A group of technical universities teaches and researches flight control at small scale, and buys its aircraft jointly by public tender. It needs a subscale research glider drone: a hand-launched electric glider that climbs under power, glides, and lands on its belly on grass. Most are flown as plain trainers. A small share carry test equipment to study how moving wing surfaces relieve gust loads: airspeed ahead of the wing, motion at two or more points along each wing, and a forward view from the tail.

The aircraft travels in an ordinary car and is rigged in the field by two students, wings and battery without tools. The pilot must be able to take control without any test software, and a lost radio signal must stop the motor. It flies outdoors in dry weather, 0 to 35 °C. Repairs use common hand tools. It must take the buyers' stock of three-cell packs, 137 × 43 × 22 mm, 3,200 mAh.

It is a middle-priced product. The maker is a model and light drone firm with foam and plastics moulding, composites, thermoforming, machining, sheet cutting, printing and electronics assembly, and suppliers of castings, extrusions, tube, wire, textiles and hobby components.

| Target | Value |
|---|---|
| Yearly volume | 2,000 airframes |
| Wing span | 2.0 m |
| Longest packed piece | 1.4 m at most |
| Flying mass with test equipment | 2.5 kg at most |
| Lift on each wing in a pull-out | 68 N |
| Outward pull on a fitted wing | 50 N |
| Independent surfaces on each wing | 3 at least |
| Wing surface, first 10° from neutral | 0.03 s at most |
| Landing flap | 40° down at least |
| Motor supply | 11.1 V, 500 W |
| Full-power climb per charge, in short runs | 3 min in total |
| Pull to open the cockpit | 30 N at most |

# The design

## What the pull-out does to the wing

The two wings lift 136 N together, which is 5.5 g at the 2.5 kg limit. I take the lift as centred 410 mm out from the root, so each root carries 68 × 0.41 = 28 N m. For hinge loads I take 30 m/s, a dynamic pressure of 550 Pa.

## A body that comes out of the mould nearly finished

A laminated shell would be lighter for its stiffness, but 2,000 a year means hand lay-up all year round. Steam-moulded bead foam takes ribs, ledges, servo pockets and cable grooves from the tool, and forgives a grass landing. I choose foam of 150 g a litre. The fuselage is two halves, pegged and glued on the centre plane, with a 5 mm wall that grows to 8 mm round the motor and the tail servos. Five 2 mm glass rods stiffen it, one in the nose and four round the boom. An ASA skid takes the wear under the belly.

The motor sits in the nose, where its mass balances the tail. Its axis is 54 mm above the floor and the propeller's radius is 145 mm, so a fixed propeller would strike the ground unless it stopped level. The blades therefore fold back.

## Wings that carry through each other

A one-piece wing breaks the 1.4 m packing limit. Two panels could share loose joiners, but those get lost and need a socket in each wing. Instead each wing's own spars cross the fuselage and end in sleeves in the far root frame. The right wing's spars lie 14 mm behind the left's, so they pass side by side.

Each wing has a 10 × 8 mm carbon tube and an 8 × 6 mm tube of aluminium 7075. Shared by stiffness, the carbon takes about 22 N m (380 MPa) and the aluminium 6 N m (175 MPa). The far ends push on their sleeves with about 28 / 0.092 = 300 N. Each frame feels its own spars push up and the other wing's push down, so the foam takes only the 68 N of lift and, because the spars lie 14 mm apart, a twist of 300 N × 14 mm = 4 N m.

The spars slide, so something must hold the wings in. A lug on each root rib reaches past the centre line, and one nylon pin snaps through both. At 50 N its 4.4 mm shank sees 3 MPa in shear.

## Four strips to shape the lift

Three surfaces would meet the brief. I use four, 180 to 230 mm wide: two flaps and two ailerons, so both the inner and the outer wing can be graded. All eight use the same type of servo, horn, pushrod and stiffener. A moulded foam web would be the cheapest hinge, but gust work cycles it constantly, so each surface gets three flat pinned nylon hinges.

The largest load is on the inner flap, fully down at 30 m/s. With a moment coefficient of 0.5 that is 0.5 × 550 × 0.0117 m² × 0.051 m = 0.16 N m. A 12 g servo gives 0.2 N m through a 13 mm arm and a 14 mm horn. For 45° of flap the arm turns about 50° of its 60°. Elevator and rudder need about 0.13 and 0.19 N m with a coefficient of 0.3. Their linkages give 0.25 and 0.49 N m, the rudder's from a larger 0.36 N m servo. These are peak torques. In steady use the servos give a third, so full flap can be held only up to about 19 m/s.

## A propeller that folds and stays on

The motor is an outrunner of 990 rpm/V, so it reaches 11,000 rpm unloaded, and gives 0.41 N m at 45 A. Driving through a 5 mm shaft, that needs 0.41 / (0.0025 × 0.15) = 1.1 kN of grip. A slit collet is drawn by an M8 nut into an 8° cone, which multiplies the nut's pull about three times. Two ball bearings carry the shaft.

Each blade pulls with about 640 N at full speed. On the 3 mm pivot screw that bends 320 N × 3.55 mm over 2.65 mm³, or 430 MPa, so the screw is class 12.9 with a plain shank in both cheeks. The two screws point opposite ways, so heads and nuts balance.

## Clamping a tail made of foam

Screws tightened on foam go slack as it creeps. The tailplane's two nylon M4 screws therefore clamp a plastic stack: a seat with hollow posts, a plate whose sleeves pass through the tailplane, and a nut plate in the fin. Rails on the plate flank the seat and keep the tail square. The rudder's lowest hinge turns on a screw. With that out and the rod freed, the upper two unclip. Once the clamping screws and the elevator's link are off too, the tailplane slides out behind.

## Tools for 2,000, printing for the few

Foam parts are moulded with their pockets, and covers are die-cut from sheet. Ribs, frames, horns, latches, blades and spinner are injection moulded, which asks for even walls and draft. Equipment trays are laser-cut plywood, and the motor's guard plate is milled from sheet. Collet, driver and barrels are turned, and the yoke is milled. The probe mount and the camera pod fly on few aircraft, so they are printed in PA12 and need no tool.

Motor, servos, controller, radios, carbon tubes, hinges and connectors are bought.

## Leads that part where the airframe parts

Power runs from the pack through a 60 A plug and a current sensor to a 55 A controller, whose regulator feeds servos and electronics at 5.5 V. There is no main fuse, since it would cut the controls along with the motor. Resettable fuses guard each wing instead.

The motor's three leads pass less than 4 mm under the front of the turning bell. They are tacked down, but one that came loose and chafed through could start a fire or take the servos' supply with it. A fixed plate of 1 mm glass-epoxy therefore parts leads and bell. Its edges are glued into grooves in both fuselage halves, and it clears the bell by 1.3 mm. Pushed up with 5 N, a 20 mm strip of it over the widest span, 52 mm, bends 0.4 mm. ASA would bend some nine times as far and touch the bell.

The flight computer drives the servos and the motor controller through a hardware override. The pilot's switch, or a lost signal, connects them straight to the receiver, whose failsafe stops the motor when the signal is lost.

Each wing has two six-pole plugs at its root, one for servos and one for sensors. Their sockets float 0.3 mm, and a peg on the rib enters before the plugs do. Two small hoses join the probe to a pressure sensor in the right wing. The tail's leads part behind a hatch, and a shelf keeps them off the rudder's crank.

## Building and opening it

Rods, motor, guard plate, battery tray, rudder servo and long tail leads go into the open halves before the fuselage is glued. Root frames, skid, controller and computer follow, then fin, tailplane and rudder. The wings are built apart and plugged in, and the pin goes home through the cockpit. Propeller, battery and canopy come last. The computer's tray slides out forwards, once the battery, current sensor, satellite receiver and two screws are out of its way.

## Check against the brief

- **Volume:** the processes suit 2,000 a year. Cost is not yet worked out.
- **Span:** met, 2.0 m.
- **Packed length:** met. The fuselage is 1.27 m, and a wing with its spar ends 1.05 m.
- **Mass:** met on estimate. I budget 2.05 kg, and this foam with every lead may bring it to about 2.23 kg.
- **Wing lift:** the tubes hold. Pultruded carbon stands some 800 MPa against 380, and 7075-T6 yields near 500 MPa against 175. Frames, foam and glue are to be tested under load.
- **Outward pull:** pin and lugs hold 50 N, the smaller lug with 50 N / 16 mm² = 3 MPa beside its hole. The ribs' glue is to be tested.
- **Surfaces:** met, four on each wing.
- **First 10°:** 0.022 s of the 0.03 s at the servo's rated speed. Starting from rest is to be tested. If it adds over 0.008 s, faster servos are needed.
- **Landing flap:** met, 45°, held steadily up to about 19 m/s.
- **Motor supply:** met, 11.1 V × 45 A = 500 W.
- **Climb:** 80% of 3.2 Ah at 45 A gives 3.4 min, so 3 min leave 0.3 Ah for servos and electronics, whose use over a flight must be worked out. The motor stands only 35 A steadily, so heating in short runs is to be tested.
- **Cockpit pull:** about 20 N from two latches, to be tested.
- **Test equipment:** drawn, with a probe 46 mm ahead of the right wing, two inertial boards in each wing and a forward camera in a pod on the fin. So near the wing, the probe needs calibrating.
- **Rigging:** met, with a pin, a strap and a plug worked by hand.
- **Battery:** 137 × 43 × 22 mm fits, but 0.5 mm from the current sensor, which must move outward if the buyers' packs measure more.
- **Launch and weather:** not shown. Thrust and stalling speed are to be worked out, and pack, motor and controller tried at 0 and 35 °C.

Weak spots remain. The battery slides only 6 mm each way, which moves the balance by less than 1 mm, so a foam of another density would need a new battery place. The guard plate between the motor's leads and its bell must still be tried with the motor at full power before release. The long tail leads cannot be replaced without opening the glued fuselage, so their repair with hand tools stays open. A duct to draw new ones through must be added.

design.py (build123d, millimetres) builds the pieces and their assembly, and ends with product, the parts list, where each made piece names the folder of its shop programs. Its other words: bodies: what moves as one, the first standing still; joins: how the copies of a body hold; joints: a tree, each at 0 in the pose drawn; stops: copies that meet at the end of a range; loops: pins that close a linkage; cables: drawn only; order: each copy with the way it comes from, and how far; show: about six seconds of the product at work; yearly: how many are made in a year; spec: the ratings, loads, sizes and flows of such a product; drives: what moves each axis; balances: it walks, flies, swims or balances. Part 1 of 4:

FILE: design.py
"""Subscale research glider: 2 m span, moulded bead foam, folding propeller, eight wing surfaces, elevator and rudder.

X runs aft from the spinner's tip, Y toward the right wing, Z up from the floor. A side is 1 (right) or -1 (left).
"""

import math
from collections import namedtuple
from functools import cache

from build123d import *


# ---- Fuselage ----
THRUST_Z = 54
# x, half width, belly, back, height of the widest line, fullness above and below it
FUSELAGE = [
    (48, 28, 26, 82, 54, 2, 2), (75, 35, 19, 95, 56, 2, 2.1), (120, 41, 12, 109, 60, 2, 2.2), (180, 46, 6, 124, 65, 2, 2.3),
    (250, 50, 2, 140, 70, 2, 2.4), (310, 50, 1.4, 148, 73, 2, 2.4), (380, 48, 4, 148, 74, 2.1, 2.4), (450, 46, 8, 141, 73, 2.2, 2.3),
    (530, 43, 10, 130, 70, 2.3, 2.3), (610, 38, 10, 119, 66, 2.3, 2.3), (700, 32, 10, 108, 60, 2.4, 2.4), (850, 25, 9, 93, 51, 2.6, 2.6),
    (1000, 20, 6, 79, 45, 3.2, 3), (1100, 17, 3, 71, 40, 3.2, 3), (1150, 14, 1, 67, 37, 3.2, 3), (1197.5, 8, 0, 64, 35, 3.2, 3)]
NOSE_X, STERN_X = FUSELAGE[0][0], FUSELAGE[-1][0]
ROOM_END = 1136
WALL = ((NOSE_X, 8), (135, 8), (195, 5), (930, 5), (1000, 8), (ROOM_END, 8))  # x, wall: thick round the motor and the tail's servos
TRUSS = [(640, 112), (692, 12), (744, 102), (796, 12), (848, 92), (900, 10), (952, 82)]
TRUSS_W, TRUSS_Y = 6, 8  # the ribs stop short of the seam and leave a cable way
KEELS = {"nose": ((112, 20), (340, 7)), "upper": ((560, 118), (1044, 67.5)), "lower": ((610, 16), (1130, 10))}
KEEL_ROD, KEEL_COVER, KEEL_PAST = 2, 4.5, 4  # the foam over each rod, and beyond its ends
SIDE_ROD = ((600, 28.5, 42), (1120, 8.5, 18))  # one in a rib on each wall of the boom, against the fin's side load
PEGS = [(400, 13), (410, 138), (535, 18), (525, 123), (770, 22), (800, 84), (1034, 60), (1184, 46)]
PEG_D, PEG_H, PEG_BOSS = 7, 4, 15
INLET = [(52, 2.5), (62, 3.5), (72, 6), (82, 7)]  # x, half width of the sunk air inlet
INLET_Z, INLET_MOUTH = 52, 74
OUTLET = (556, 596, 10)  # from, to, half width of the air outlet in the belly
FINGER_NOTCH, FINGER_R = (123, 42, 80), 9  # centred on the sill, it bares 4 of the canopy's edge
TAIL_HATCH, TAIL_HATCH_AT, TAIL_HATCH_TURN = (38, 32), (1055, -15.2, 42), 1.6  # on the left; the tail's plugs lie behind it
TAIL_WINDOW, TAIL_WINDOW_Z, TAIL_PLUG_PITCH = (30, 14), -1, 4.7
# A wall and a stepped shelf shut the rudder's crank and rod into a room of their own; the tail's leads, and their slack, lie on top
SHELF_X, SHELF_STEP, SHELF_HIGH, SHELF_LOW, SHELF_T = 974, (1025, 1034), 42.5, 34, 3.5
LEAD_GUIDE = (14, 4)  # the window in that wall, which holds the leads side by side
SKID = [(236, -6), (290, 13), (352, 26), (378, 45), (400, 50), (460, 48), (505, 30), (532, -6)]
SKID_T = 1.4

# ---- Canopy ----
SILL = [(70, 104), (80, 97), (88, 92), (105, 85), (125, 80), (167, 78), (219, 80), (274, 83), (308, 88), (324, 98), (336, 110), (362, 138), (376, 149), (392, 158)]
GLAZING_T = 1.2
COWL_X, COWL_WALL, COWL_ROOM_X = 156, 5, 104  # the cowl is hollow underneath from this x on
FRAME_TOP = [(COWL_X + 3, 89), (219, 89), (274, 92), (300, 96), (316, 104), (328, 116), (352, 143), (364, 160)]
HATCH = [(COWL_X + 3, 23), (230, 32.5), (290, 35), (325, 27), (342, 0)]  # half of the frame's opening, in plan
LATCH_X, LATCH_Y, LATCH_Z, LATCH_T = 240, 39.5, 78, 3
CLIP_W, CLIP_H, TONGUE_W, TONGUE_H = 12, 20, 10, 8

# ---- Trays and equipment ----
TRAY_T, LEDGE, DRAWER_X = 2, 3, 440  # the trays' edges lie in grooved ledges on the walls, the drawer's from this x on
BATTERY_TRAY, BATTERY_TRAY_Z = [(135, 33), (190, 38), (250, 41), (341, 41)], 36  # x, half width
LEAD_SLOT_X = 295
STANDOFFS = [(331, 30), (331, -30)]
STANDOFF_M, STANDOFF_PITCH, STANDOFF_L, STANDOFF_STUD, STANDOFF_AF, STANDOFF_DEPTH = 3, 0.5, 6, 6, 5.5, 4.5
AVIONICS_TRAY = [(301, 27), (325, 34), (400, 34), (DRAWER_X, 36), (480, 36)]  # a drawer: it slides in grooves, and two screws in the cockpit hold it
AVIONICS_TRAY_Z = BATTERY_TRAY_Z + TRAY_T + STANDOFF_L
BATTERY, BATTERY_X = (137, 43, 22), 214  # it slides 6 each way to trim the balance
BATTERY_PAD, BATTERY_PAD_X = (60, 25, 1), 253
STRAP_X, STRAP_W, STRAP_T = 232, 20, 1
CONTROLLER, CONTROLLER_X = (70, 26, 11), 182  # on the keel, under a window in the battery's tray
CURRENT_SENSOR, SENSOR_LUGS, SENSOR_HOLES = (25, 14, 9), (41, 8, 1.6), 34  # it carries the battery's socket, and two screws take the plug's pull
XT60, XT60_AT = (16, 8, 16), (264, 29)
GNSS, GNSS_AT = (22, 22, 8), (314, 40, 66)
RADIO, RADIO_X = (26, 46, 8), 404
RECEIVER, RECEIVER_X = (22, 40, 12), 433
PAD = (18, 14, 1)  # hook-and-loop pad under each unit
COMPUTER, COMPUTER_CORNER, COMPUTER_X, COMPUTER_HOLES, SPACER_H = (84, 52, 1.6), 3, 346, (76, 44), 5  # under the canopy, where fingers reach its sockets
SOCKET_H = 4
SOCKETS = {"controller": (-36, -9), "current": (-37, 9), "elevator": (37.5, -8), "rudder": (37.5, 7),  # no two are alike
           "satellites": (-27, 21), "right sensors": (-16.5, 21), "receiver": (-1.4, 21), "right servos": (19, 21),
           "usb": (-28, -21), "radio": (-17, -21), "left sensors": (-7, -21), "camera": (2.5, -21), "left servos": (19, -21)}

# ---- Motor and propeller ----
MOTOR_X, MOTOR_D, MOTOR_L, SHAFT_D, SHAFT_OUT = 60, 35, 48, 5, 21
MOTOR_HOLES = [(9.5, 0), (-9.5, 0), (0, 12.5), (0, -12.5)]  # M3 in pairs 19 and 25 apart, the usual outrunner mount
MOTOR_BEARINGS = (0, 33)
BULKHEAD_D, BULKHEAD_T, NOSE_RING_D = 52, 3, 44
MOTOR_GUARD, MOTOR_GUARD_Z, MOTOR_GUARD_T = [(MOTOR_X + 6.5, 19), (90, 25), (114, 29)], 34.2, 1  # x, half width; it parts the motor's leads from the turning bell
SPINNER = [(0, 0), (1.5, 4.5), (7, 9.8), (17, 15.8), (31, 22.3), (47, 27.5)]  # x, radius
SPINNER_ROOM = [(4.6, 3.8), (8.7, 8.1), (14.4, 17.6), (20.9, 31.5), (24.7, 43)]  # radius, x
NOSE_SCREW_X, NOSE_SCREW_L, NOSE_THREAD = 0.7, 25, 7
PIVOT_X, PIVOT_R, LUG_R, YOKE_T, BLADE_ROOT, EYE_R, PIVOT_HOLE = 38, 32, 6, 14, 8, 5, 3.1
DRIVER_X, DRIVER_D, DRIVER_T, DRIVER_LEAD, DRIVER_HUB, DRIVER_L, DRIVER_BORE = PIVOT_X + LUG_R, 50, 1.8, 0.6, 16, 10, 8.2
COLLET = (20, 33, 46, 56)  # x of its tip, its thread's end, its cone's start and its back
COLLET_D, COLLET_PITCH, COLLET_CHAMFER, COLLET_TAPER, SLIT_W, SLIT_DEPTH = 8, 1.25, 0.8, 8, 0.8, 15
COLLET_BORE = COLLET[3] - (MOTOR_X - SHAFT_OUT)  # it bottoms on the shaft, which sets the spinner's gap
BLADE = [(36, 7.6, 4.4, 0), (44, 11, 3.8, 1), (56, 18, 3, 2.5), (74, 23, 2.5, 3.5), (95, 22, 2.2, 3.5), (118, 17, 1.9, 3), (136, 11, 1.7, 2), (145, 5, 1.5, 1.5)]  # radius, chord, thickness, lead
BLADE_PITCH, BLADE_CAMBER, BLADE_EDGE, YOKE_LEAD = 178, 0.04, 0.6, 9  # the camber is a share of the chord
PIVOT_L = 20  # the pivot screws' plain shanks run through both cheeks of the yoke
PROPELLER_TURN, BLADE_FOLDS, BLADE_TRAVEL = 12, {1: 11, -1: 3}, {1: 83, -1: 85}

# ---- Wing ----
WING = Pos(372, 0, 91) * Rot(0, 1.5, 0)
ROOT_Y, DIHEDRAL = 50, 1.2
# span station from the root, leading edge, trailing edge, thickness
PLANFORM = [(0, 0, 230, 24), (180, 4, 219, 23), (360, 8, 205, 21.5), (540, 12, 191, 20), (650, 18, 178, 18), (750, 28, 167, 15.5),
            (840, 41, 162, 12.5), (895, 52, 162, 10), (922, 62, 164, 8), (938, 80, 165, 6), (946, 105, 165, 4.5), (950, 135, 163, 3.5)]
EDGE = 3  # trailing edges as thick as bead foam fills
CHORD_PLANE = Plane((0, 0, 6.5), x_dir=(1, 0, -0.022), z_dir=(0.022, 0.0015, 1))  # holds the leading edge
CHIN = 0.12  # share of the chord behind which the underside is flat
HINGE_X, HINGE_SWEEP, HINGE_GAP = 178, 3, 1
Surface = namedtuple("Surface", "name start end servo up down hinges")
SURFACES = [Surface("inner flap", 10, 240, 125, 10, 45, (30, 139, 220)), Surface("outer flap", 240, 422, 330, 10, 45, (260, 344, 402)),
            Surface("inner aileron", 422, 638, 530, 25, 15, (442, 544, 618)), Surface("outer aileron", 638, 847, 690, 25, 15, (655, 704, 790))]
LEAF_W, LEAF_L, LEAF_T, KNUCKLE_D, KNUCKLE_W, LEAF_PIN = 12, 12, 0.6, 2.4, 5, 0.8
LEAF_HOLE, LEAF_HOLE_U = 1.6, 10  # the glue keys into two holes in each leaf
STIFFENER, STIFFENER_U = (2, 0.2, 170), 7  # diameter, wall, length; behind the hinge, where the hinges' leaves bridge it
Spar = namedtuple("Spar", "d wall x z end")
SPARS = [Spar(10, 1, 58, 10, 640), Spar(8, 1, 88, 9, 280)]  # carbon and aluminium, for 28 N m at the root
STAGGER, SPAR_STUB, SPAR_LEAD = 7, 99, 0.5  # right spars lie aft of the left ones and cross the fuselage
SLEEVE_L, SLEEVE_WALL = 12, 2.2  # the sockets for their ends
TIP_ROD_D, TIP_ROD_Y, TIP_ROD_Z = 4, (560, 820), 5
RIB_T, FRAME_T = 2, 2.5
WING_SKIN, COVER_T, COVER_BACK, COVER_LAND = 3.5, 3, -15, 4  # the cover is glued to a land all round the bays
COVER_FRONT = [(29, RIB_T), (35, 540), (41, 700), (47, 826)]  # x, y: it follows the front of the flat underside
SPAR_RIB, NOSE_RIBS, NOSE_RIB_W = 16, (120, 233, 460), 4  # each spar lies in a rib, and cross ribs tie the nose to the main one
LUG_X, LUG_T, LUG_Z, LUG_DRAFT = 29, 4, 10, 0.6
LUG_H = {1: 12.6, -1: 11}  # the locking pin's barbs pass the left lug and catch behind the right one
PIN_HOLE, PIN_GRIP, PIN_T, PIN_ARM, PIN_BARB = 4.5, 50, 3, 1.6, 0.8
ROOT_PEG, ROOT_PEG_D, ROOT_PEG_L = (186, 6), 4, 12  # it sets the wing's incidence, and enters before the plugs do
PLUGS, PLUG_Z, PLUG, PLUG_DEPTH = (124, 140), 9, (7.6, 5.1), 6.5  # six-pin plugs, 2.54 pitch, for servos and sensors
SHROUD, PLUG_FLANGE, PLUG_PIN, PLUG_LEAD, SOCKET_FLOAT = (10.4, 7.9, 9), (13, 10.5, 1), 0.64, 0.6, 0.3
GUARD_DEPTH, GUARD_END = 2, 540
BAY_X, DUCT_U, DUCT_PITCH, DUCT_Z = 73, -26, 1.6, 3.8  # the front of the pads for servos and boards, and the leads' lanes ahead of the hinge
IMU, IMU_CORNER, IMU_X, IMU_Y, IMU_Z = (14, 22, 1), 1, BAY_X + 7, (420, 610), 9
LID, LID_X = (54, 32), 98  # in the cover, under each inertial board
PRESSURE_SENSOR, PRESSURE_SENSOR_AT = (20, 17, 9), (112, IMU_Y[0])
PROBE_Y, PROBE_Z, PROBE_D, PROBE_TIP, PROBE_END = 350, 23.5, 4, -38, 40
NIPPLE_D, NIPPLE_L, NIPPLE_Y, HOSE_D = 1.5, 6, 1.2, 2.2  # for total and static pressure; both pass the mount's bore
MOUNT = [(23, 5.5, 28), (42, 6, 28.5), (64, 6, 26.5), (90, 5, 22.4)]  # x, half width, top
MOUNT_SEAT, HOSE_WAY = 14, (40, 86, 7)

# ---- Servos and linkages ----
MICRO, MINI = (24, 16), (30, 22)  # case length, and depth under the lugs
SERVO_W, SERVO_NOSE, SERVO_TOP, SERVO_COLLAR, SERVO_LUG = 11.6, 6, 6, 3.5, 4
SPLINE_D, SPLINE_H, SPLINE_TEETH = 4.8, 3, 21
ARM, ARM_T = 13, 1.6
ARM_TOP = SERVO_TOP + SERVO_COLLAR + SPLINE_H + 1
ARM_Z = ARM_TOP - ARM_T / 2
SERVO_U = -42  # the wing servos' axes, ahead of the hinge
CONNECTOR, CONNECTOR_U = (22, 4, 10.5), -48  # each wing servo's plug and socket lie beside it
ROD_D, ROD_BEND, JOG, ROD_TAIL, ROD_PAST = 1.5, 3, 8, 6, 6
ROD_TUBE, ROD_TUBE_AT = (3, 160, 0.72), 12  # diameter, length, wall; it keeps the rudder's long rod from buckling
HORN_T, HORN_EYE, HORN_HOLE, HORN_FOOT, HORN_SPIGOT = 2, (2, -14), 2.05, (17, 16, 11), (18, 8, 3)
BARREL_D, BARREL_L, STUD_D, STUD_L, STUD_END, CLIP_GROOVE = 5.5, 9, 2, 2.2, 3.5, (1.5, 0.45)
BARREL_CHAMFER, STUD_CHAMFER, SET_SCREW_L, SET_SCREW_DEPTH = 0.3, 0.2, 4, 5
BALL_D, BALL_H, BALL_KEY, LINK_L, LINK_ROD_L = 5, 4.5, 1.5, 15, 45
FAIRING = [(-71, 2.6, 2.8), (-64, 6.2, 6.8), (-54, 9, 11), (-42, 10, 14), (-22, 10.5, 16)]  # ahead of the hinge, half width, depth
FAIRING_T, FAIRING_SPAN = 1, (-37, 13)

# ---- Tail ----
TAIL = Pos(1097, 0, 89.5) * Rot(0, 1.5, 0)
TAILPLANE = [(0, -2, 144, 11), (45, 0, 140, 11), (120, 9, 129, 10), (200, 26, 121, 8.5), (245, 40, 118, 7), (260, 48, 117, 6), (267, 65, 116, 5), (270, 90, 114, 4)]
ELEVATOR_X, ELEVATOR_THROW, ELEVATOR_NOTCH = 87, 20, [(98, 8), (150, 52)]
ELEVATOR_HINGES, ELEVATOR_HORN_Y, ELEVATOR_HORN_Z = (-215, -72, 72, 215), -26, -2.8
JOINER, JOINER_X = (3, 0.5, 116), 93.5
TAIL_ROD, TAIL_ROD_AT = (3, 440), (60, -1)
TAIL_PAD = (35, 7, 5.55)  # start, half width and half height of the flat in the fin's slot
SLOT_FLARE = 8.5  # half height of that slot behind the elevator's hinge
FIN = [(8, 1052, 1256, 19), (30, 1030, 1265, 19.5), (62, 1018, 1267, 20), (77, 1027, 1266, 19.5), (89, 1042, 1266, 18.5), (107, 1065, 1265, 17), (131, 1080, 1264, 15),
       (164, 1092, 1262, 14), (213, 1107, 1257, 12.5), (250, 1119, 1253, 11.5), (274, 1133, 1249, 10.5), (291, 1151, 1247, 9), (300, 1175, 1244, 7), (307, 1212, 1238, 4)]
RUDDER_X, RUDDER_THROW, RUDDER_HINGES, RUDDER_HORN_Y = STERN_X + HINGE_GAP / 2, 25, (15, 130, 262), 4.2
FIN_TONGUE = (1050, 1098, 5, 50)  # from, to, half width, foot
FIN_ROD, FIN_ROD_D = ((1068, 54), (1160, 250)), 3
CAMERA_WAY, CAMERA_WAY_W = [(1057, 48), (1134, 213), (1134, 232), (1116, 232)], 2.6
Hinge = namedtuple("Hinge", "knuckle pin width shank mouth")
POINT, CLIP_POINT, SHANK_D = Hinge(3, 0.8, 1.4, 12, 0), Hinge(5, 2, 3, 16, 1.6), 2.5
# The rudder's foot hinge has closed eyes on a screw, and takes 24 N of the rod's 28; the clip above it gets 4 N and holds 11.
# With the screw out the rudder unclips, which frees the tailplane
FOOT_POINT, FOOT_SCREW_L, FOOT_NOTCH, FOOT_DRIVER = CLIP_POINT._replace(mouth=0), 12, (-8, 9), 5
# Two screws clamp seat, tailplane plate and nut plate hard on each other, with no foam between
CLAMP_X, CLAMP_PITCH, CLAMP_HOLE, CLAMP_DRAFT = 61, 24, 4.4, 0.5
SEAT, POST_D, POST_L = (44, 24, 2.5), 8, 30
TAIL_PLATE, RAIL = (44, 36, 2), (1.8, 2)  # its rails flank the seat and keep the tailplane square
NUT_PLATE, NUT_PLATE_EARS = (36, 8.2, 2), (42, 50, 3.4)  # the ears lie on ledges in the fin: between their roots, over their tips, and their rise
ELEVATOR_SERVO, RUDDER_SERVO = (1127, -9.7, 63.2), (1012, -12.8, 32.3)  # where the arms' hubs lie
CAMERA_Z, CAMERA_X, CAMERA, LENS_D = 232, 1098, 14, 9
POD = [(1096, 8.8, 10), (1110, 9.4, 10.5), (1126, 8.8, 9.5), (1150, 7.2, 7)]  # x, half width, half height
POD_FLAT, CAMERA_SCREW_X, POD_SCREW = 8.2, 1106, (1127, 228)  # the spot faces for the screw heads lie so far from the centre plane
FIN_SEAM, SEAM_W, SEAM_DEPTH = (1122, 1183, 245), 1, 0.6  # from, to, height; on the left, over the pod

PAD_T = PAD[2]
SIDES = {1: "right", -1: "left"}
ON = (Align.CENTER, Align.CENTER, Align.MIN)
UNDER = (Align.CENTER, Align.CENTER, Align.MAX)
WINGS = {side: WING * Pos(0, side * ROOT_Y, 0) * Rot(side * DIHEDRAL, 0, 0) for side in SIDES}
HINGE = Pos(HINGE_X, 0, 0) * Rot(0, 0, HINGE_SWEEP)  # on the right wing: Y runs along the hinge line
HINGES = {side: WINGS[side] * Pos(HINGE_X, 0, 0) * Rot(0, 0, side * HINGE_SWEEP) for side in SIDES}
SHARES = [(1 - math.cos(math.pi * k / 12)) / 2 for k in range(13)]
CLAMP_SCREWS = [TAIL * Pos(CLAMP_X + way * CLAMP_PITCH / 2, 0, 0) for way in (-1, 1)]
SEAT_PLACE, NUT_PLATE_PLACE = (TAIL * Pos(CLAMP_X, 0, way * TAIL_PAD[2]) for way in (-1, 1))
SHELF_TONGUE = -RUDDER_SERVO[1] - SERVO_W / 2 - 0.1  # it reaches the servo's case
HATCH_PLACE = Pos(TAIL_HATCH_AT) * Rot(0, 0, TAIL_HATCH_TURN) * Rot(90, 0, 0)  # Z points out of the boom


# ======== Outer shapes ========

def between(rows, at):
    """The row at a station, on curves that pass through the given rows and never overshoot them."""
    k = max(i for i in range(len(rows) - 1) if i == 0 or rows[i][0] <= at)

    def slope(i):
        rates = [[(b - a) / (rows[j + 1][0] - rows[j][0]) for a, b in zip(rows[j], rows[j + 1])] for j in (max(i - 1, 0), min(i, len(rows) - 2))]
        return [2 * p * q / (p + q) if p * q > 0 else 0 for p, q in zip(*rates)]

    h = rows[k + 1][0] - rows[k][0]
    t = (at - rows[k][0]) / h
    return [(1 + 2 * t) * (1 - t) ** 2 * a + t * (1 - t) ** 2 * h * p + t * t * (3 - 2 * t) * b + t * t * (t - 1) * h * q
            for a, b, p, q in zip(rows[k], rows[k + 1], slope(k), slope(k + 1))]


def stations(rows, count):
    """Rows at even steps along the leading edge, so that they lie closer where it turns into a tip."""
    run = [0]
    for a, b in zip(rows, rows[1:]):
        run.append(run[-1] + math.hypot(b[0] - a[0], 2 * (b[1] - a[1])))
    along = [(s, row[0]) for s, row in zip(run, rows)]
    return [between(rows, between(along, run[-1] * k / (count - 1))[1]) for k in range(count)]


def oval(x, half, low, high, mid, above, below):
    """A section across X; a fullness of 2 is an ellipse, 4 nearly square."""
    points = []
    for turn in (math.pi * (1 + i / 12) for i in range(24)):
        c, s = math.cos(turn), math.sin(turn)
        height, full = (high - mid, above) if s > 0 else (mid - low, below)
        r = (abs(c) ** full + abs(s) ** full) ** (-1 / full)
        points.append((x, half * r * c, mid + height * r * s))
    return Wire([Edge.make_spline(points, periodic=True, parameters=list(range(25)))])


@cache
def hull(wall=0, start=NOSE_X, end=STERN_X):
    """The fuselage's skin, or what lies one wall inside it; a wall that varies is given as rows (x, wall)."""
    count = round((end - start) / 30)
    rows = [between(FUSELAGE, start + (end - start) * k / count) for k in range(count + 1)]
    walls = [between(wall, row[0])[1] if isinstance(wall, tuple) else wall for row in rows]
    return Solid.make_loft([oval(x, half - w, belly + w, back - w, *rest) for w, (x, half, belly, back, *rest) in zip(walls, rows)])


def swell(s):
    """Thickness of a four-digit aerofoil at the share s of its chord: 1 at its thickest."""
    return 10 * (0.2969 * math.sqrt(s) - 0.126 * s - 0.3516 * s ** 2 + 0.2843 * s ** 3 - 0.1036 * s ** 4)


def wing_points(y, nose, tail, thick, grow=0):
    """Back and chin of the wing's section, from the leading edge aft; grow swells it for the root fairing."""
    rise = min(CHORD_PLANE.intersect(Axis((nose, y, 0), (0, 0, 1))).Z, thick / 2) + grow
    nose, chord = nose - grow, tail - nose + 3 * grow
    belly = lambda s: rise * (1 - swell(0.3 * s / CHIN)) - grow if s < CHIN else -grow
    top = lambda s: (rise + (thick + 2 * grow - rise) * swell(s) if s < 0.3 else (thick + 2 * grow) * swell(s) + (EDGE + 2 * grow) * (1 - swell(s)) ** 1.5) - grow
    return [(nose + s * chord, y, top(s)) for s in SHARES], [(nose + s * CHIN * chord, y, belly(s * CHIN)) for s in (0, 0.06, 0.25, 0.56, 1)]


def wing_section(*row, grow=0):
    back, chin = wing_points(*row, grow)
    heel = (*back[-1][:2], -grow)
    top = Edge.make_spline(back, [(0, 0, back[1][2] - back[0][2]), Vector(back[-1]) - back[-2]], parameters=list(range(13)), scale=False)
    low = Edge.make_spline(chin, [(0, 0, chin[1][2] - chin[0][2]), (chin[4][0] - chin[3][0], 0, 0)], parameters=list(range(5)), scale=False)
    return Wire([top, Edge.make_line(back[-1], heel), Edge.make_line(heel, chin[-1]), low])


@cache
def wing_skin():
    return Solid.make_loft([wing_section(*row) for row in stations(PLANFORM, 48)])


def tail_section(y, nose, tail, thick):
    side = [(nose + s * (tail - nose), (thick * swell(s) + (EDGE * (1 - swell(s)) ** 1.5 if s > 0.3 else 0)) / 2) for s in SHARES]
    faces = [[Vector(x, y, up * z) for x, z in side] for up in SIDES]
    curves = [Edge.make_spline(p, [(0, 0, p[1].Z), p[-1] - p[-2]], parameters=list(range(13)), scale=False) for p in faces]
    return Wire([curves[0], Edge.make_line(faces[0][-1], faces[1][-1]), curves[1]])


@cache
def tailplane_skin():
    rows = stations(TAILPLANE, 20)
    return Solid.make_loft([tail_section(-y, *rest) for y, *rest in rows[:0:-1]] + [tail_section(*row) for row in rows])


@cache
def fin_skin():
    return Solid.make_loft([Rot(90, 0, 0) * tail_section(*row) for row in stations(FIN, 40)])


def block(x0, x1, y0, y1, z0, z1):
    """A box between two corners."""
    return Solid.make_box(abs(x1 - x0), abs(y1 - y0), abs(z1 - z0), Plane((min(x0, x1), min(y0, y1), min(z0, z1))))


def round_bar(d, start, end):
    way = Vector(end) - Vector(start)
    return Solid.make_cylinder(d / 2, way.length, Plane(start, z_dir=way))


def across(outline, y0, y1):
    """A side view (x, z), as corners or a sketch, drawn out from y0 to y1."""
    face = Face(Wire.make_polygon(outline)) if isinstance(outline, list) else outline.face()
    return Solid.extrude(Plane.XZ.offset(-y0) * face, (0, y1 - y0, 0))


def strip(start, end, width):
    """The corners of a strip between two points."""
    off = (Vector(end) - Vector(start)).normalized().cross(Vector(0, 0, width / 2))
    return [Vector(start) + off, Vector(end) + off, Vector(end) - off, Vector(start) - off]


def mirrored_outline(half):
    """A plan that is symmetric about X, from its rows (x, half width)."""
    return [(x, -y) for x, y in half] + half[::-1]


def over(line, z):
    """All that lies between a smooth line of the side view and the height z."""
    with BuildSketch() as side:
        with BuildLine():
            Spline(*line)
            Polyline(line[-1], (line[-1][0], z), (line[0][0], z), line[0])
        make_face()
    return across(side.sketch, -80, 80)


# ======== Fuselage ========

@cache
def root_fairing():
    """The stub that blends the right wing into the fuselage."""
    return WINGS[1] * Solid.make_loft([wing_section(-inside, *PLANFORM[0][1:], grow=grow) for inside, grow in ((FRAME_T, 0), (10, 1.5), (18, 5.5), (26, 12))])


def spar_x(spar, side):
    return spar.x + side * STAGGER


def servo_pocket(size, headroom=2.2):
    """Room for a servo and its arm's hub, in the servo's own frame; it is open toward both Y."""
    length, down = size
    tail = SERVO_NOSE - length
    return [block(tail - 0.1, SERVO_NOSE + 0.1, -12, 12, -down - 0.1, SERVO_TOP + 0.1), block(tail - SERVO_LUG - 0.2, SERVO_NOSE + SERVO_LUG + 0.2, -12, 12, -0.1, 2.1),
            block(-10, SERVO_NOSE + 0.1, -12, 12, SERVO_TOP, ARM_TOP + headroom)]


def ledge(edge, z):
    """On the right wall, round the groove for a tray's edge (x, half width)."""
    plan = [*((x, y - LEDGE / 2) for x, y in edge), (edge[-1][0], 60), (edge[0][0], 60)]
    return Solid.extrude(Pos(0, 0, z - LEDGE) * Face(Wire.make_polygon(plan)), (0, 0, TRAY_T + 2 * LEDGE))


def side_rod_slab(wide, inner, outer, past):
    """A slab along the side rod and so far past its ends; inner and outer are measured from the rod toward the wall."""
    start, end = map(Vector, SIDE_ROD)
    way = (end - start).normalized() * past
    plan = Face(Wire.make_polygon([start - way + (0, inner, 0), end + way + (0, inner, 0), end + way + (0, outer, 0), start - way + (0, outer, 0)]))
    return Solid.extrude(Pos(plan.normal_at() * -wide / 2) * plan, plan.normal_at() * wide)


def lead_shelf():
    """The wall ahead of the rudder's servo with its window, and the shelf from there to the room's end."""
    (high_end, low_start), (wide, tall), back = SHELF_STEP, LEAD_GUIDE, SHELF_X + SHELF_T
    top = [(back, SHELF_HIGH), (high_end, SHELF_HIGH), (low_start, SHELF_LOW), (ROOM_END + 1, SHELF_LOW)]
    under = [(ROOM_END + 1, RUDDER_ROD_Z + 2), (low_start - 1.5, RUDDER_ROD_Z + 2), (high_end - 1.5, SHELF_HIGH - SHELF_T), (back, SHELF_HIGH - SHELF_T)]
    with BuildPart() as shelf:
        add(across([(SHELF_X, 0), (SHELF_X, 100), (back, 100), *top, *under, (back, 0)], -2, 60))
        add(block(SHELF_X, back, -2, wide / 2, SHELF_HIGH, SHELF_HIGH + tall), mode=Mode.SUBTRACT)
    return shelf.part


def shelf_gap(y0, y1, play):
    """The rudder's servo goes in through this gap in the left half's shelf, and a tongue on the right half's shelf fills it."""
    return block(RUDDER_SERVO[0] + SERVO_NOSE - MINI[0] - play, RUDDER_SERVO[0] + SERVO_NOSE + play, y0, y1, SHELF_HIGH - SHELF_T, SHELF_HIGH)


@cache
def fuselage_room():
    """The hollow inside the right half, with the ribs, keels, ledges and pads that stand in it."""
    with BuildPart() as room:
        add(hull(WALL, MOTOR_X, ROOM_END))
        add(block(0, STERN_X, -80, -1, -10, 200), mode=Mode.SUBTRACT)
        add([across(strip(a, b, TRUSS_W), TRUSS_Y, 60) for a, b in zip(TRUSS, TRUSS[1:])], mode=Mode.SUBTRACT)
        for name, ((x0, z0), (x1, z1)) in KEELS.items():
            inward, far = (-1, 200) if name == "upper" else (1, -10)
            x0, x1 = x0 - KEEL_PAST, x1 + KEEL_PAST
            add(across([(x0, z0 + KEEL_COVER * inward), (x1, z1 + KEEL_COVER * inward), (x1, far), (x0, far)], -2, 60), mode=Mode.SUBTRACT)
        add([round_bar(PEG_BOSS, (x, -2, z), (x, 60, z)) for x, z in PEGS[:-1]], mode=Mode.SUBTRACT)
        add(block(MOTOR_X, INLET_MOUTH, 24, 60, INLET_Z - 10, INLET_Z + 10), mode=Mode.SUBTRACT)
        add(block(LATCH_X - 14, LATCH_X + 12, LATCH_Y - 3, 60, LATCH_Z - CLIP_H - 5, 100), mode=Mode.SUBTRACT)
        add(block(FIN_TONGUE[0] - 5, FIN_TONGUE[1] + 4, FIN_TONGUE[2] + 0.1, 60, FIN_TONGUE[3] - 2, 100), mode=Mode.SUBTRACT)
        add(block(GNSS_AT[0] - 14, GNSS_AT[0] + 14, GNSS_AT[1], 60, GNSS_AT[2] - 14, GNSS_AT[2] + 14), mode=Mode.SUBTRACT)
        add([ledge(BATTERY_TRAY, BATTERY_TRAY_Z), ledge(AVIONICS_TRAY[-2:], AVIONICS_TRAY_Z)], mode=Mode.SUBTRACT)
        add(side_rod_slab(KEEL_ROD + 2 * LEDGE, -KEEL_ROD / 2, 20, KEEL_PAST), mode=Mode.SUBTRACT)
        add(lead_shelf(), mode=Mode.SUBTRACT)
    return room.part


@cache
def fuselage_blank():
    """The outside that both halves share, drawn as the right one."""
    with BuildPart() as blank:
        add(hull())
        add(root_fairing())
        split(bisect_by=Plane.XZ, keep=Keep.BOTTOM)
        add(over(SILL, 200), mode=Mode.SUBTRACT)
        # sunk air inlet: a ramp that widens toward its mouth
        with BuildSketch() as inlet:
            with BuildLine():
                Spline(*[(x, INLET_Z + half) for x, half in INLET])
                Spline(*[(x, INLET_Z - half) for x, half in INLET])
                for x, half in (INLET[0], INLET[-1]):
                    Line((x, INLET_Z - half), (x, INLET_Z + half))
            make_face()
        floor = between(FUSELAGE, INLET[0][0])[1] - 0.4
        add(across(inlet.sketch, floor, 60), mode=Mode.SUBTRACT)
        add(across(inlet.sketch, 18, 60) & block(INLET_MOUTH, 100, 0, 60, 0, 100), mode=Mode.SUBTRACT)
        with Locations(FINGER_NOTCH):
            Sphere(FINGER_R, rotation=(0, 0, 90), mode=Mode.SUBTRACT)
        # ways for the wing's lug, spars, plugs and peg
        ways = [(LUG_X - 7, LUG_X + 7, LUG_Z - 7, LUG_Z + 7), (SPARS[0].x - 15, SPARS[1].x + 14, 1, 16.5), (PLUGS[0] - 7, PLUGS[1] + 7, PLUG_Z - 5, PLUG_Z + 5)]
        add(WINGS[1] * round_bar(ROOT_PEG_D + 1, (ROOT_PEG[0], -ROOT_PEG_L - 1, ROOT_PEG[1]), (ROOT_PEG[0], 5, ROOT_PEG[1])), mode=Mode.SUBTRACT)
        add([WINGS[1] * block(x0, x1, -30, 5, z0, z1) for x0, x1, z0, z1 in ways], mode=Mode.SUBTRACT)
    return blank.part


def fuselage_outside(side):
    with BuildPart() as outside:
        add(fuselage_blank())
        if side > 0:
            add(block(1120, 1182, 7, 30, RUDDER_ROD_Z - 2, RUDDER_ROD_Z + 2), mode=Mode.SUBTRACT)  # the rudder's rod leaves here
        else:
            pockets = [RUDDER_LINK.case * p for p in servo_pocket(MINI)] + [ELEVATOR_CASE * p for p in servo_pocket(MICRO, headroom=10)]
            (length, high), (wide, tall) = TAIL_HATCH, TAIL_WINDOW
            pockets += [HATCH_PLACE * block(-length / 2 - 0.1, length / 2 + 0.1, -high / 2 - 0.1, high / 2 + 0.1, 0, 10),
                        Pos(TAIL_HATCH_AT) * block(-wide / 2, wide / 2, -5, 9, TAIL_WINDOW_Z - tall / 2, TAIL_WINDOW_Z + tall / 2)]
            add([mirror(p, Plane.XZ, mode=Mode.PRIVATE) & block(0, STERN_X, 3.9, 60, 0, 200) for p in pockets], mode=Mode.SUBTRACT)
        add(foot_hinge_notch(), mode=Mode.SUBTRACT)
    return outside.part


def side_rod_groove():
    """It opens toward the seam, through the ribs."""
    wide = KEEL_ROD + 0.1
    return side_rod_slab(wide, -40, wide / 2, 1) & block(0, STERN_X, -1, 60, 0, 100)


def fuselage_inside(side):
    """Every hollow that opens toward the seam."""
    ring, foot = MOTOR_X - BULKHEAD_T, -TAIL_PAD[2] - POST_L
    hollows = [fuselage_room(), round_bar(NOSE_RING_D + 0.1, (NOSE_X - 1, 0, THRUST_Z), (ring, 0, THRUST_Z)), round_bar(BULKHEAD_D + 0.1, (ring, 0, THRUST_Z), (MOTOR_X, 0, THRUST_Z)),
               block(OUTLET[0], OUTLET[1], -1, OUTLET[2], 5, 30), block(FIN_TONGUE[0] - 0.1, FIN_TONGUE[1] + 0.1, -1, FIN_TONGUE[2] + 0.1, FIN_TONGUE[3], 85),
               block(LATCH_X - CLIP_W / 2, LATCH_X + CLIP_W / 2, 20, LATCH_Y + LATCH_T / 2, LATCH_Z - CLIP_H, 90),
               FOOT_HINGE * shank_hole(FOOT_POINT, -1), FOOT_HINGE * round_bar(FOOT_DRIVER, (0, 0, -20), (0, 0, 0)), side_rod_groove()]
    hollows += [round_bar(KEEL_ROD + 0.1, (x0, 0, z0), (x1, 0, z1)) for (x0, z0), (x1, z1) in KEELS.values()]
    for at in CLAMP_SCREWS:  # a way for the screw, and a socket for the seat's post
        middle = point(at, 0, 0, foot + 6)
        hollows += [at * round_bar(POST_D + 0.6, (0, 0, -95), (0, 0, foot - 1)), round_bar(POST_D + 0.8, middle - (0, 0, 8), middle + (0, 0, 14))]
    for outline, z, thick in ((BATTERY_TRAY, BATTERY_TRAY_Z, TRAY_T), (AVIONICS_TRAY, AVIONICS_TRAY_Z, TRAY_T), (MOTOR_GUARD, MOTOR_GUARD_Z, MOTOR_GUARD_T)):
        hollows.append(Solid.extrude(Pos(0, 0, z) * Face(Wire.make_polygon(mirrored_outline(outline))), (0, 0, thick)))
    if side > 0:
        hollows.append(block(1060, 1182, -1, 13, RUDDER_ROD_Z - 2, RUDDER_ROD_Z + 2))
    else:
        hollows += [round_bar(PEG_D + 0.1, (x, -1, z), (x, PEG_H + 0.3, z)) for x, z in PEGS] + [shelf_gap(-1, SHELF_TONGUE + 1, 0.1)]
    return hollows


def fuselage_pegs():
    """All that stands across the seam from the right half."""
    return [Solid.make_cone(PEG_D / 2, PEG_D / 2 - 0.3, PEG_H, Plane((x, 0, z), z_dir=(0, -1, 0))) for x, z in PEGS] + [shelf_gap(-SHELF_TONGUE, 0, -0.1)]


def make_fuselage_half(side):
    with BuildPart() as half:
        add(fuselage_outside(side))
        add(fuselage_inside(side), mode=Mode.SUBTRACT)
        if side > 0:
            add(fuselage_pegs())
        else:
            mirror(about=Plane.XZ, mode=Mode.REPLACE)
    return half.part


def make_right_fuselage():
    return make_fuselage_half(1)


def make_left_fuselage():
    return make_fuselage_half(-1)


def make_belly_skid():
    with BuildPart() as skid:
        add(hull(-SKID_T, 220, 550))
        add(over(SKID, -10), mode=Mode.INTERSECT)
        add(hull(), mode=Mode.SUBTRACT)
    return skid.part


def make_tail_hatch():
    with BuildPart() as hatch:
        with BuildSketch():
            Rectangle(*TAIL_HATCH)
        extrude(amount=COVER_T)
    return hatch.part


def make_rod(d, length, wall=0):
    with BuildPart() as rod:
        with BuildSketch():
            Circle(d / 2)
            if wall:
                Circle(d / 2 - wall, mode=Mode.SUBTRACT)
        extrude(amount=length)
    return rod.part


def make_motor_guard():
    """A flat plate whose front edge is rounded, since the motor's leads turn aft below it."""
    with BuildPart() as guard:
        with BuildSketch():
            Polygon(*mirrored_outline(MOTOR_GUARD), align=None)
        extrude(amount=MOTOR_GUARD_T)
        fillet(guard.faces().sort_by(Axis.X)[0].edges().filter_by(Axis.Y), 0.4)
    return guard.part


def make_battery_tray():
    with BuildPart() as tray:
        with BuildSketch():
            Polygon(*mirrored_outline(BATTERY_TRAY), align=None)
            with Locations(*[(STRAP_X, side * (BATTERY[1] + STRAP_T) / 2) for side in SIDES]):
                SlotOverall(STRAP_W + 4, 3, mode=Mode.SUBTRACT)
            with Locations((CONTROLLER_X, 0)):
                RectangleRounded(CONTROLLER[0] + 6, CONTROLLER[1] + 4, 3, mode=Mode.SUBTRACT)
            with Locations((LEAD_SLOT_X, 0)):
                SlotOverall(48, 12, rotation=90, mode=Mode.SUBTRACT)  # for the regulator's leads and the cooling air
            with Locations(XT60_AT):
                SlotOverall(16, 8, mode=Mode.SUBTRACT)  # for the power leads
                with GridLocations(SENSOR_HOLES, 0, 2, 1):
                    Circle(1.6, mode=Mode.SUBTRACT)
            with Locations(*STANDOFFS):
                Circle(1.6, mode=Mode.SUBTRACT)
        extrude(amount=TRAY_T)
    return tray.part


def make_avionics_tray():
    with BuildPart() as tray:
        with BuildSketch():
            Polygon(*mirrored_outline(AVIONICS_TRAY), align=None)
            with Locations((COMPUTER_X, 0)):
                RectangleRounded(COMPUTER_HOLES[0] - 14, COMPUTER_HOLES[1], 8, mode=Mode.SUBTRACT)
                with GridLocations(*COMPUTER_HOLES, 2, 2):
                    Circle(1.7, mode=Mode.SUBTRACT)
            with Locations(*STANDOFFS):
                Circle(1.8, mode=Mode.SUBTRACT)
        extrude(amount=TRAY_T)
    return tray.part


# ======== Canopy ========

def canopy_outside():
    return hull(0, 60, 400)


def canopy_inside():
    return hull(GLAZING_T, 56, 404)


def make_canopy_glazing():
    with BuildPart() as glazing:
        add(canopy_outside())
        add(over(SILL, 200), mode=Mode.INTERSECT)
        add(canopy_inside(), mode=Mode.SUBTRACT)
    return glazing.part


def tongue_pockets():
    return [block(LATCH_X - TONGUE_W / 2, LATCH_X + TONGUE_W / 2, side * (LATCH_Y - LATCH_T / 2), side * (LATCH_Y + LATCH_T / 2), LATCH_Z - 2, LATCH_Z + TONGUE_H) for side in SIDES]


def cowl_room():
    return hull(GLAZING_T + COWL_WALL, COWL_ROOM_X - 30, COWL_X + 30) & block(COWL_ROOM_X, COWL_X - COWL_WALL, -60, 60, 70, 200)


def make_canopy_frame():
    with BuildPart() as frame:
        add(hull(GLAZING_T + 0.2, 56, 404))
        add(over(SILL, 200), mode=Mode.INTERSECT)
        with BuildSketch() as cabin:
            with BuildLine():
                Spline(*FRAME_TOP)
                Polyline(FRAME_TOP[-1], (COWL_X - 3, FRAME_TOP[-1][1]), FRAME_TOP[0])
            make_face()
        add(across(cabin.sketch, -80, 80), mode=Mode.SUBTRACT)
        with BuildSketch(Plane.XY.offset(60)):
            with BuildLine():
                rim = Spline(*[(x + 1, y) for x, y in HATCH], *[(x + 1, -y) for x, y in HATCH[-2::-1]])
                Line(rim @ 1, rim @ 0)
            make_face()
        extrude(amount=120, dir=(0, 0, 1), mode=Mode.SUBTRACT)
        add([*tongue_pockets(), cowl_room()], mode=Mode.SUBTRACT)
    return frame.part


def make_latch_clip():
    """Two arms whose barbs close behind the tongue's head at 45 degrees; each clip lets go at about 10 N."""
    half = [(CLIP_W / 2, -CLIP_H), (CLIP_W / 2, -17), (4.3, -16), (3.9, 0), (2.6, 0), (1.55, -2.5), (1.55, -3.5), (2.3, -4.25), (2.3, -16.5)]
    with BuildPart() as clip:
        with BuildSketch():
            Polygon(*half, *[(-x, y) for x, y in half[::-1]], align=None)
        extrude(amount=LATCH_T / 2, both=True)
    return clip.part


def make_latch_tongue():
    half = [(0.8, -9), (2.15, -5.8), (2.15, -4.15), (1.5, -3.5), (1.5, 1.5), (TONGUE_W / 2, 2.5), (TONGUE_W / 2, TONGUE_H)]
    with BuildPart() as tongue:
        with BuildSketch():
            Polygon(*half, *[(-x, y) for x, y in half[::-1]], align=None)
        extrude(amount=LATCH_T / 2, both=True)
    return tongue.part


# ======== Motor and propeller: Z is the shaft, pointing aft ========

def turned(profile):
    """A body turned about Z from its outline (radius, z)."""
    return Solid.revolve(Plane.XZ * Face(Wire.make_polygon(profile)), 360, Axis.Z)


def make_bulkhead():
    ring = MOTOR_X - BULKHEAD_T - NOSE_X
    with BuildPart() as bulkhead:
        add(turned([(5, 0), (BULKHEAD_D / 2, 0), (BULKHEAD_D / 2 - 0.06, -BULKHEAD_T), (NOSE_RING_D / 2, -BULKHEAD_T), (NOSE_RING_D / 2 - 0.15, -BULKHEAD_T - ring),
                    (NOSE_RING_D / 2 - 1.75, -BULKHEAD_T - ring), (NOSE_RING_D / 2 - 1.9, -BULKHEAD_T), (5.06, -BULKHEAD_T)]))
        fillet([e for e in bulkhead.edges().filter_by(GeomType.CIRCLE).group_by(Axis.Z)[1] if 10 < e.radius < BULKHEAD_D / 2 - 1], 0.8)
        with BuildSketch():
            with Locations(*MOTOR_HOLES):
                Circle(1.65)
            with PolarLocations(13, 4, 45):
                Circle(3.5)  # cooling air
        extrude(amount=-BULKHEAD_T, mode=Mode.SUBTRACT)
    return bulkhead.part


def make_motor_base():
    with BuildPart() as base:
        add(turned([(5.5, 0), (15.5, 0), (MOTOR_D / 2, 2), (MOTOR_D / 2, 6), (7, 6), (7, 38), (5.5, 38), (5.5, 33), (4.5, 33), (4.5, 5), (5.5, 5)]))
        with BuildSketch():
            with Locations(*MOTOR_HOLES):
                Circle(1.5)
            with PolarLocations(12, 4, 45):
                Circle(3)
        extrude(amount=6, mode=Mode.SUBTRACT)
    return base.part


def make_motor_stator():
    with BuildPart() as stator:
        add(turned([(7, 9), (12.5, 9), (12.5, 12), (14, 12), (14, 37), (12.5, 37), (12.5, 40), (7, 40)]))
        with PolarLocations(12, 12):
            Box(6, 1.2, 42, align=ON, mode=Mode.SUBTRACT)
    return stator.part


def make_motor_bearing():
    return make_rod(11, 5, 3)  # 685 ZZ


def make_motor_bell():
    """The bell with its fourteen magnets, its shaft and the shaft's circlip."""
    with BuildPart() as bell:
        add(turned([(0, -SHAFT_OUT), (2, -SHAFT_OUT), (SHAFT_D / 2, 0.7 - SHAFT_OUT), (SHAFT_D / 2, -0.7), (3.5, -0.7), (3.5, -0.1), (SHAFT_D / 2, -0.1), (SHAFT_D / 2, 38.1), (3.5, 38.1), (5, 44),
                    (16, 44), (16, 7), (MOTOR_D / 2, 7), (MOTOR_D / 2, MOTOR_L - 2), (MOTOR_D / 2 - 2, MOTOR_L), (0, MOTOR_L)]))
        with Locations((0, 0, 12)):
            with PolarLocations(15.2, 14):
                Box(1.8, 5, 25, align=ON)
        with Locations((0, 0, 44)):
            with PolarLocations(10.5, 6):
                Cylinder(3, 4, align=ON, mode=Mode.SUBTRACT)
    return bell.part


def cone_r(x):
    """The radius of the collet's cone, and of its seat in the driver."""
    return COLLET_D / 2 + (x - COLLET[2]) * math.tan(math.radians(COLLET_TAPER))


def make_collet():
    tip, _, cone, back = COLLET
    tapped = tip + NOSE_THREAD
    with BuildPart() as collet:
        add(turned([(0, tapped + 2.75), (1.25, tapped + 2), (1.25, tapped), (1.5, tapped), (1.5, tip),
                    (COLLET_D / 2 - COLLET_CHAMFER, tip), (COLLET_D / 2, tip + COLLET_CHAMFER), (COLLET_D / 2, cone), (cone_r(back), back),
                    (SHAFT_D / 2 + 0.2, back), (SHAFT_D / 2, back - 0.2), (SHAFT_D / 2, back - COLLET_BORE), (0, back - COLLET_BORE)]))
        with Locations((0, 0, back)):
            Box(20, SLIT_W, SLIT_DEPTH, align=UNDER, mode=Mode.SUBTRACT)
    return collet.part


def make_driver():
    back, bore = DRIVER_X + DRIVER_L, DRIVER_BORE / 2
    with BuildPart() as driver:
        add(turned([(bore, DRIVER_X), (DRIVER_D / 2 - DRIVER_LEAD, DRIVER_X), (DRIVER_D / 2, DRIVER_X + 1), (DRIVER_D / 2, DRIVER_X + DRIVER_T), (DRIVER_HUB / 2 + 1, DRIVER_X + DRIVER_T),
                    (DRIVER_HUB / 2, DRIVER_X + DRIVER_T + 1), (DRIVER_HUB / 2, back), (cone_r(back), back), (bore, COLLET[2] + (bore - COLLET_D / 2) / math.tan(math.radians(COLLET_TAPER)))]))
    return driver.part


def make_yoke():
    """Y runs out to the blades; the pivots lie along X."""
    with BuildPart() as yoke:
        with BuildSketch(Plane.YZ):
            SlotCenterToCenter(2 * PIVOT_R, 2 * LUG_R)
            with GridLocations(2 * PIVOT_R, 0, 2, 1):
                Circle(PIVOT_HOLE / 2, mode=Mode.SUBTRACT)
        extrude(amount=YOKE_T / 2, both=True)
        with GridLocations(0, 2 * (PIVOT_R - EYE_R + 10), 1, 2):
            Box(BLADE_ROOT + 0.2, 20, 20, mode=Mode.SUBTRACT)  # the forks' floors stop the open blades
        with Locations((0, 0, LUG_R)):
            CounterSinkHole(COLLET_D / 2 + 0.05, YOKE_LEAD / 2, 2 * LUG_R + 1, counter_sink_angle=90)
    return yoke.part


def blade_frame(radius):
    """The blade's section lies in this plane, twisted to its pitch."""
    lead = between(BLADE, radius)[3]
    twist = math.degrees(math.atan(BLADE_PITCH / (2 * math.pi * radius))) * min(max(radius - BLADE[0][0], 0) / 20, 1)
    return Pos(0, radius - PIVOT_R, -lead) * Rot(0, twist, 0)


def blade_section(radius):
    """An aerofoil with a nearly flat face: its nose points along X, its back along -Z. The camber fades out into the root."""
    _, chord, thick, _ = between(BLADE, radius)
    grown = min((radius - BLADE[0][0]) / 20, 1)
    edge = BLADE_EDGE + (1 - grown) * thick / 3
    camber = lambda s: grown * BLADE_CAMBER * chord * (1 - ((s - 0.4) / (0.4 if s < 0.4 else 0.6)) ** 2)
    half = lambda s: (thick * swell(s) + (edge * (1 - swell(s)) if s > 0.3 else 0)) / 2
    back, face = ([Vector(chord * (0.5 - s), 0, way * half(s) - camber(s)) for s in SHARES] for way in (-1, 1))
    outline = Edge.make_spline(back[:0:-1] + face, parameters=list(range(25)))
    return blade_frame(radius) * Wire([outline, Edge.make_line(face[-1], back[-1])])

def make_blade():
    """Its pivot is X; it reaches out along Y and folds toward Z. It turns clockwise, seen from behind. Blades are paired by mass."""
    sections = [blade_section(BLADE[0][0] + (BLADE[-1][0] - BLADE[0][0]) * k / 12) for k in range(13)]
    with BuildPart() as blade:
        with BuildSketch(Plane.YZ):
            Circle(EYE_R - 0.3)
            Rectangle(EYE_R - 0.05, EYE_R - 0.3, align=Align.MAX)  # the heel
            Polygon((0, -4), (7, -2.7), (7, 2.5), (0, 4), align=None)
        extrude(amount=BLADE_ROOT / 2, both=True)
        add(Solid.make_loft(sections))
        Cylinder(PIVOT_HOLE / 2, 20, rotation=(0, 90, 0), mode=Mode.SUBTRACT)
    return blade.part


def spinner_outside():
    base = SPINNER[-1][0]
    with BuildPart() as outside:
        with BuildSketch(Plane.XZ):
            with BuildLine():
                Spline(*[(r, x) for x, r in SPINNER], tangents=[(1, 0), (0.3, 1)])
                Polyline(SPINNER[-1][::-1], (0, base), (0, 0))
            make_face()
        revolve(axis=Axis.Z)
        add(turned([(0, -1), (3, -1), (3, NOSE_SCREW_X - 0.2), (1.75, NOSE_SCREW_X + 1.05), (1.55, COLLET[0]), (0, COLLET[0])]), mode=Mode.SUBTRACT)  # for its screw
    return outside.part


def spinner_room():
    """A boss reaches back to the collet's tip; the rim is centred on the driver."""
    base, seat = SPINNER[-1][0], DRIVER_D / 2 + 0.05
    with BuildPart() as room:
        with BuildSketch(Plane.XZ):
            with BuildLine():
                Spline(*SPINNER_ROOM)
                Polyline(SPINNER_ROOM[-1], (seat, DRIVER_X + 0.5), (seat, base), (0, base), (0, COLLET[0]), (2.9, COLLET[0]), (3.2, SPINNER_ROOM[0][1]), SPINNER_ROOM[0])
            make_face()
        revolve(axis=Axis.Z)
    return room.part


def spinner_slot():
    with BuildPart() as slot:
        with BuildSketch(Plane.XZ):
            Polygon(*[(s * (YOKE_T / 2 + more), z) for s, more, z in ((-1, 0.1, PIVOT_X - LUG_R), (1, 0.1, PIVOT_X - LUG_R), (1, 0.4, SPINNER[-1][0]), (-1, 0.4, SPINNER[-1][0]))], align=None)
        extrude(amount=PIVOT_R, both=True)
    return slot.part


def make_spinner():
    with BuildPart() as spinner:
        add(spinner_outside())
        add([spinner_room(), spinner_slot()], mode=Mode.SUBTRACT)
    return spinner.part


# ======== Hinges: Z is the pin; the fork's shank points along -X, the tongue's along X ========

def hinge_notch(hinge):
    """Room for the knuckle, right through the foam."""
    reach, half = 0.7 * hinge.knuckle + 0.1, 1.25 * hinge.width + 0.25
    return block(-reach, reach, -20, 20, -half, half)


def shank_hole(hinge, way):
    """For the shank ahead of (-1) or behind (1) the line."""
    return round_bar(SHANK_D + 0.1, (0, 0, 0), (way * (hinge.shank + 0.5), 0, 0))


def fork_width(hinge):
    return 2.5 * hinge.width + 0.1


def make_hinge_fork(hinge, loose_pin=False):
    r, across_cheeks = hinge.knuckle / 2, fork_width(hinge)
    with BuildPart() as fork:
        Cylinder(r, across_cheeks)
        add([block(-1.4 * r, 0, -0.8 * r, 0.8 * r, -across_cheeks / 2, across_cheeks / 2), round_bar(SHANK_D, (-hinge.shank, 0, 0), (-1.3 * r, 0, 0))])
        Box(hinge.knuckle + 0.1, 2 * hinge.knuckle, hinge.width + 0.1, mode=Mode.SUBTRACT)
        if loose_pin:
            Hole(hinge.pin / 2 + 0.03)
        else:
            Cylinder(hinge.pin / 2, across_cheeks)
    return fork.part


def make_hinge_tongue(hinge):
    """A clip hinge's eye has a mouth that snaps over the pin."""
    r = hinge.knuckle / 2
    with BuildPart() as tongue:
        Cylinder(r - 0.1, hinge.width)
        add([block(0, r + 0.7, -1, 1, -hinge.width / 2, hinge.width / 2), round_bar(SHANK_D, (r + 0.5, 0, 0), (hinge.shank, 0, 0))])
        Hole(hinge.pin / 2 + 0.03)
        if hinge.mouth:
            with BuildSketch():
                Polygon(*mirrored_outline([(-r, 0.8 * hinge.mouth), (-hinge.pin / 2, hinge.mouth / 2), (0, hinge.mouth / 2)]), align=None)
            extrude(amount=hinge.width, both=True, mode=Mode.SUBTRACT)
    return tongue.part


def hinge_leaf(way):
    """One leaf of a flat hinge, ahead of (-1) or behind (1) the pin, with a knuckle of its whole width. Its outer face lies on y = 0."""
    with BuildPart() as leaf:
        with BuildSketch(Plane.XZ):
            with Locations((way * LEAF_L / 2, 0)):
                Rectangle(LEAF_L, LEAF_W)
            with Locations((way * LEAF_HOLE_U, 0)):
                with GridLocations(0, LEAF_W / 2, 1, 2):
                    Circle(LEAF_HOLE / 2, mode=Mode.SUBTRACT)
        extrude(amount=-LEAF_T)
        Cylinder(KNUCKLE_D / 2, LEAF_W)
    return leaf.part


def make_wing_hinge_fork():
    with BuildPart() as fork:
        add(hinge_leaf(-1))
        Box(KNUCKLE_D + 0.2, 2 * KNUCKLE_D, KNUCKLE_W + 0.1, mode=Mode.SUBTRACT)
        Cylinder(LEAF_PIN / 2, LEAF_W)
    return fork.part


def make_wing_hinge_tongue():
    with BuildPart() as tongue:
        add(hinge_leaf(1))
        with Locations(*[(0, 0, way * (KNUCKLE_W + LEAF_W) / 2) for way in (-1, 1)]):
            Box(KNUCKLE_D + 0.2, 2 * KNUCKLE_D, LEAF_W, mode=Mode.SUBTRACT)
        Hole(LEAF_PIN / 2 + 0.03)
    return tongue.part


def wing_hinges(surface, side=1):
    """In a wing's frame, the places of a surface's hinges; their Y points up into the foam."""
    return [Pos(HINGE_X, 0, 0) * Rot(0, 0, side * HINGE_SWEEP) * Pos(0, side * v, 0) * Rot(90, 0, 0) for v in surface.hinges]


def wing_hinge_seats(surface, way):
    """Room for each knuckle, and a recess for the leaf ahead of (-1) or behind (1) it; both are open to the underside."""
    r, half = KNUCKLE_D / 2 + 0.2, LEAF_W / 2 + 0.1
    return [at * (block(-r, r, -1, r, -half, half) + block(0, way * (LEAF_L + 0.1), -1, LEAF_T, -half, half)) for at in wing_hinges(surface)]


# ======== Wing: drawn as the right one, from its root's leading edge, the flat underside at z = 0 ========

def cover_outline(inset=0):
    """The cover's plan, or that of the bays, which lie a land inside it and are open to the root."""
    back = lambda y: (HINGE_X + COVER_BACK - inset - y * math.tan(math.radians(HINGE_SWEEP)), y)
    front = [(x + inset, min(y, COVER_FRONT[-1][1] - inset)) for x, y in COVER_FRONT]
    return [back(front[0][1]), back(front[-1][1]), *front[::-1]]


def connector_v(surface):
    return surface.servo - ARM_Z - MICRO[1] - CONNECTOR[1] / 2 - 0.1


def servo_window(surface):
    """In the hinge's frame: the corners of the room that a servo, its lugs, its arm and its connector take."""
    return (SERVO_U + SERVO_NOSE - MICRO[0] - SERVO_LUG - 0.3, SERVO_U + SERVO_NOSE + SERVO_LUG + 0.3, connector_v(surface) - CONNECTOR[1] / 2 - 0.3, surface.servo + 5)


def guard_place(side):
    """The guard's own frame: Z runs along the straight part of the leading edge."""
    root, end = (Vector(wing_points(*between(PLANFORM, y))[0][0]) for y in (RIB_T + 0.2, GUARD_END))
    root, end = (Vector(p.X, side * p.Y, p.Z) for p in (root, end))
    start, way = (end, root - end) if side > 0 else (root, end - root)
    return Plane(start, x_dir=way.cross(Vector(0, 0, -1)), z_dir=way).location


GUARD_L = GUARD_END - RIB_T - 0.2


@cache
def wing_outside(side):
    with BuildPart() as panel:
        add(wing_skin())
        add([block(-10, 250, -10, RIB_T, -10, 40), HINGE * block(-HINGE_GAP / 2, 90, SURFACES[0].start - HINGE_GAP / 2, SURFACES[-1].end + HINGE_GAP / 2, -10, 40),
             guard_place(1) * block(-10, GUARD_DEPTH, -20, 20, -0.2, GUARD_L + 2)], mode=Mode.SUBTRACT)
        if side > 0:
            add([block(MOUNT[0][0], HOSE_WAY[0], PROBE_Y - 4.1, PROBE_Y + 4.1, MOUNT_SEAT, 40),
                 block(HOSE_WAY[0], HOSE_WAY[1], PROBE_Y - HOSE_WAY[2] / 2, PROBE_Y + HOSE_WAY[2] / 2, 17.2, 40)], mode=Mode.SUBTRACT)
    return panel.part
